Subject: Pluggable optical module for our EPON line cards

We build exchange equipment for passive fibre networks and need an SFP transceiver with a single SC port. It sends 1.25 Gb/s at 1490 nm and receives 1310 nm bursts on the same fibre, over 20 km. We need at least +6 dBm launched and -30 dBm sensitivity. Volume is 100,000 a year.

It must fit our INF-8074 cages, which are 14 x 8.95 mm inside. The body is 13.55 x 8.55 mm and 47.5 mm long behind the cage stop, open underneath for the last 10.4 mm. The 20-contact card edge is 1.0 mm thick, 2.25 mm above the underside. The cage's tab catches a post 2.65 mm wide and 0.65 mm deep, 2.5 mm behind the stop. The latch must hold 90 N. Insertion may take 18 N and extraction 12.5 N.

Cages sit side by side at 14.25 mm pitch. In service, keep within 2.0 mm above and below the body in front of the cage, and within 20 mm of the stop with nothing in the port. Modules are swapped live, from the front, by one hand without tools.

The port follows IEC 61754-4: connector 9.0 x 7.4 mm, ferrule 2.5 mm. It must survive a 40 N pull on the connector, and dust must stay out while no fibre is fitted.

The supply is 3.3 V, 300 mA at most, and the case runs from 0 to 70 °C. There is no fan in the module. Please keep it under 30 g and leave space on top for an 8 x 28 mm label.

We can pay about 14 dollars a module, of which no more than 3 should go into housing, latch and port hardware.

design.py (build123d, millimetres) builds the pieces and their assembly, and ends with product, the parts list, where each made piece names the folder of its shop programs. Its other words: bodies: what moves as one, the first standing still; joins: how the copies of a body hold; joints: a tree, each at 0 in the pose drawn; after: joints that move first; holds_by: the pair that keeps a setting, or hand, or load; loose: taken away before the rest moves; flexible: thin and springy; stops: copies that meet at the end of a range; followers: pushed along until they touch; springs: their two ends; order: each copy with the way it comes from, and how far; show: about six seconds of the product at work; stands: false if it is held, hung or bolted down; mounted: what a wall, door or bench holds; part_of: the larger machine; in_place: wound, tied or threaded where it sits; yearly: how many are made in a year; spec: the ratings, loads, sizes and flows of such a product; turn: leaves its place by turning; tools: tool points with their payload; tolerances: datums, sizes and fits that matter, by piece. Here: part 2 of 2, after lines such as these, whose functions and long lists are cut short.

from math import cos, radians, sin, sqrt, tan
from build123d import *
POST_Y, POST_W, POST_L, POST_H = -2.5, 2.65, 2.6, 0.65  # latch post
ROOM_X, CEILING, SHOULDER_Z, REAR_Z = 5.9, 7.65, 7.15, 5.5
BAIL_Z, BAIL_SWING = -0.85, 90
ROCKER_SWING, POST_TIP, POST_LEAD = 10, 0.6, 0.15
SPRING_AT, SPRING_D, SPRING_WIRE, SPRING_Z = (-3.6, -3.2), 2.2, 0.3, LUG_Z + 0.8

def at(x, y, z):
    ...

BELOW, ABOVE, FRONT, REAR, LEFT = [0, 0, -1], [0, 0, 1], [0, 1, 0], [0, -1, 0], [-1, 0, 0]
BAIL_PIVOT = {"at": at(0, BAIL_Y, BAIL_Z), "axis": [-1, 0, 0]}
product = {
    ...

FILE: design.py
    "stops": [{"joint": "bail", "at": 0, "between": ["Bail-1", "Base-1"]}, {"joint": "bail", "at": BAIL_SWING, "between": ["Bail-1", "Base-1"]},
              {"joint": "latch", "at": 0, "between": ["Rocker-1", "Optics support-1"]}, {"joint": "plug", "at": 0, "between": ["Dust plug-1", "Base-1"]}],
    "springs": [{"copy": "Return spring-1", "from": ["rocker", at(*SPRING_AT, SPRING_Z)], "to": ["frame", at(*SPRING_AT, CEILING)]}],

    "order": [
        {"group": "receptacle", "steps": [
            {"put": ["Stub holder-1"]},
            {"put": ["Fibre stub-1"], "from": FRONT, "travel": 10},
            {"put": ["Split sleeve-1"], "from": FRONT, "travel": 10},
            {"put": ["Sleeve case-1"], "from": FRONT, "travel": 10}]},
        {"group": "optics", "steps": [
            {"put": ["Optics body-1"]},
            {"put": ["Isolator-1"], "from": REAR, "travel": 8},
            {"put": ["Splitting filter-1"], "from": LEFT, "travel": 8},
            {"put": ["Blocking filter-1"], "from": LEFT, "travel": 8},
            {"put": ["Laser can-1", "Laser flex-1"], "from": REAR, "travel": 8},
            {"put": ["Focus collar-1"], "from": FRONT, "travel": 8},
            {"put": ["@receptacle"], "from": FRONT, "travel": 8},
            {"put": ["Detector can-1", "Detector flex-1"], "from": LEFT, "travel": 8}]},
        {"group": "engine", "steps": [
            {"put": ["Board-1"]},
            {"put": ["Driver chip-1"], "from": ABOVE, "travel": 5},
            {"put": ["@optics"], "from": ABOVE, "travel": 8},
            {"put": ["EMI gasket-1"], "from": FRONT, "travel": 10},
            {"put": ["SC clip-1"], "from": FRONT, "travel": 10},
            {"put": ["Heat pad-1"], "from": ABOVE, "travel": 5}]},
        {"group": "handle", "steps": [
            {"put": ["Bail-1"]},
            {"put": ["Grip sleeve-1"], "in_place": "threaded"}]},  # onto one end of the wire, before the last bend leads the other end in
        {"put": ["Base-1"]},
        {"put": ["@engine"], "from": BELOW, "travel": 14},
        {"put": ["Board screw-1"], "from": BELOW, "travel": 10},
        {"put": ["Optics support-1"], "from": BELOW, "travel": 10},
        {"put": ["Return spring-1"], "from": BELOW, "travel": 10},
        {"put": ["@handle"], "turn": {**BAIL_PIVOT, "angle": 90}, "from": BELOW, "travel": 8},
        {"put": ["Rocker-1"], "from": BELOW, "travel": 8},
        {"put": ["Latch cover-1"], "from": BELOW, "travel": 12},
        {"put": ["Cover-1"], "from": REAR, "travel": 50},
        {"put": ["Label-1"], "from": ABOVE, "travel": 5},
        {"put": ["Dust plug-1"], "from": FRONT, "travel": 12},
    ],
    "show": [{"move": {"plug": 20}, "seconds": 1.5}, {"move": {"bail": BAIL_SWING}, "seconds": 1.5},
             {"move": {"bail": 0}, "seconds": 1.5}, {"move": {"plug": 0}, "seconds": 1.5}],
    "stands": False, "mounted": ["Cover-1"], "part_of": "optical line terminal",
    "spec": {
        "mates": [["Cover-1", "SFP module"]],
        "swap": {"pull": FRONT, "grip": "Grip sleeve-1", "release": "bail", "tools": False},
        "volts": 3.3, "watts": 1, "grams": 23,
        "work": [{"drive": "bail", "by": "finger", "out": "latch", "travel": ROCKER_SWING}],  # which draws the post 0.35 inside the underside
        "loads": [{"on": "Rocker-1", "newtons": 90, "way": REAR, "at": at(0, POST_Y, -POST_H / 2)},  # the cage's tab on the post
                  {"on": "SC clip-1", "newtons": 50, "way": FRONT}],  # a pull of 40 on the connector, and its spring
    },
}
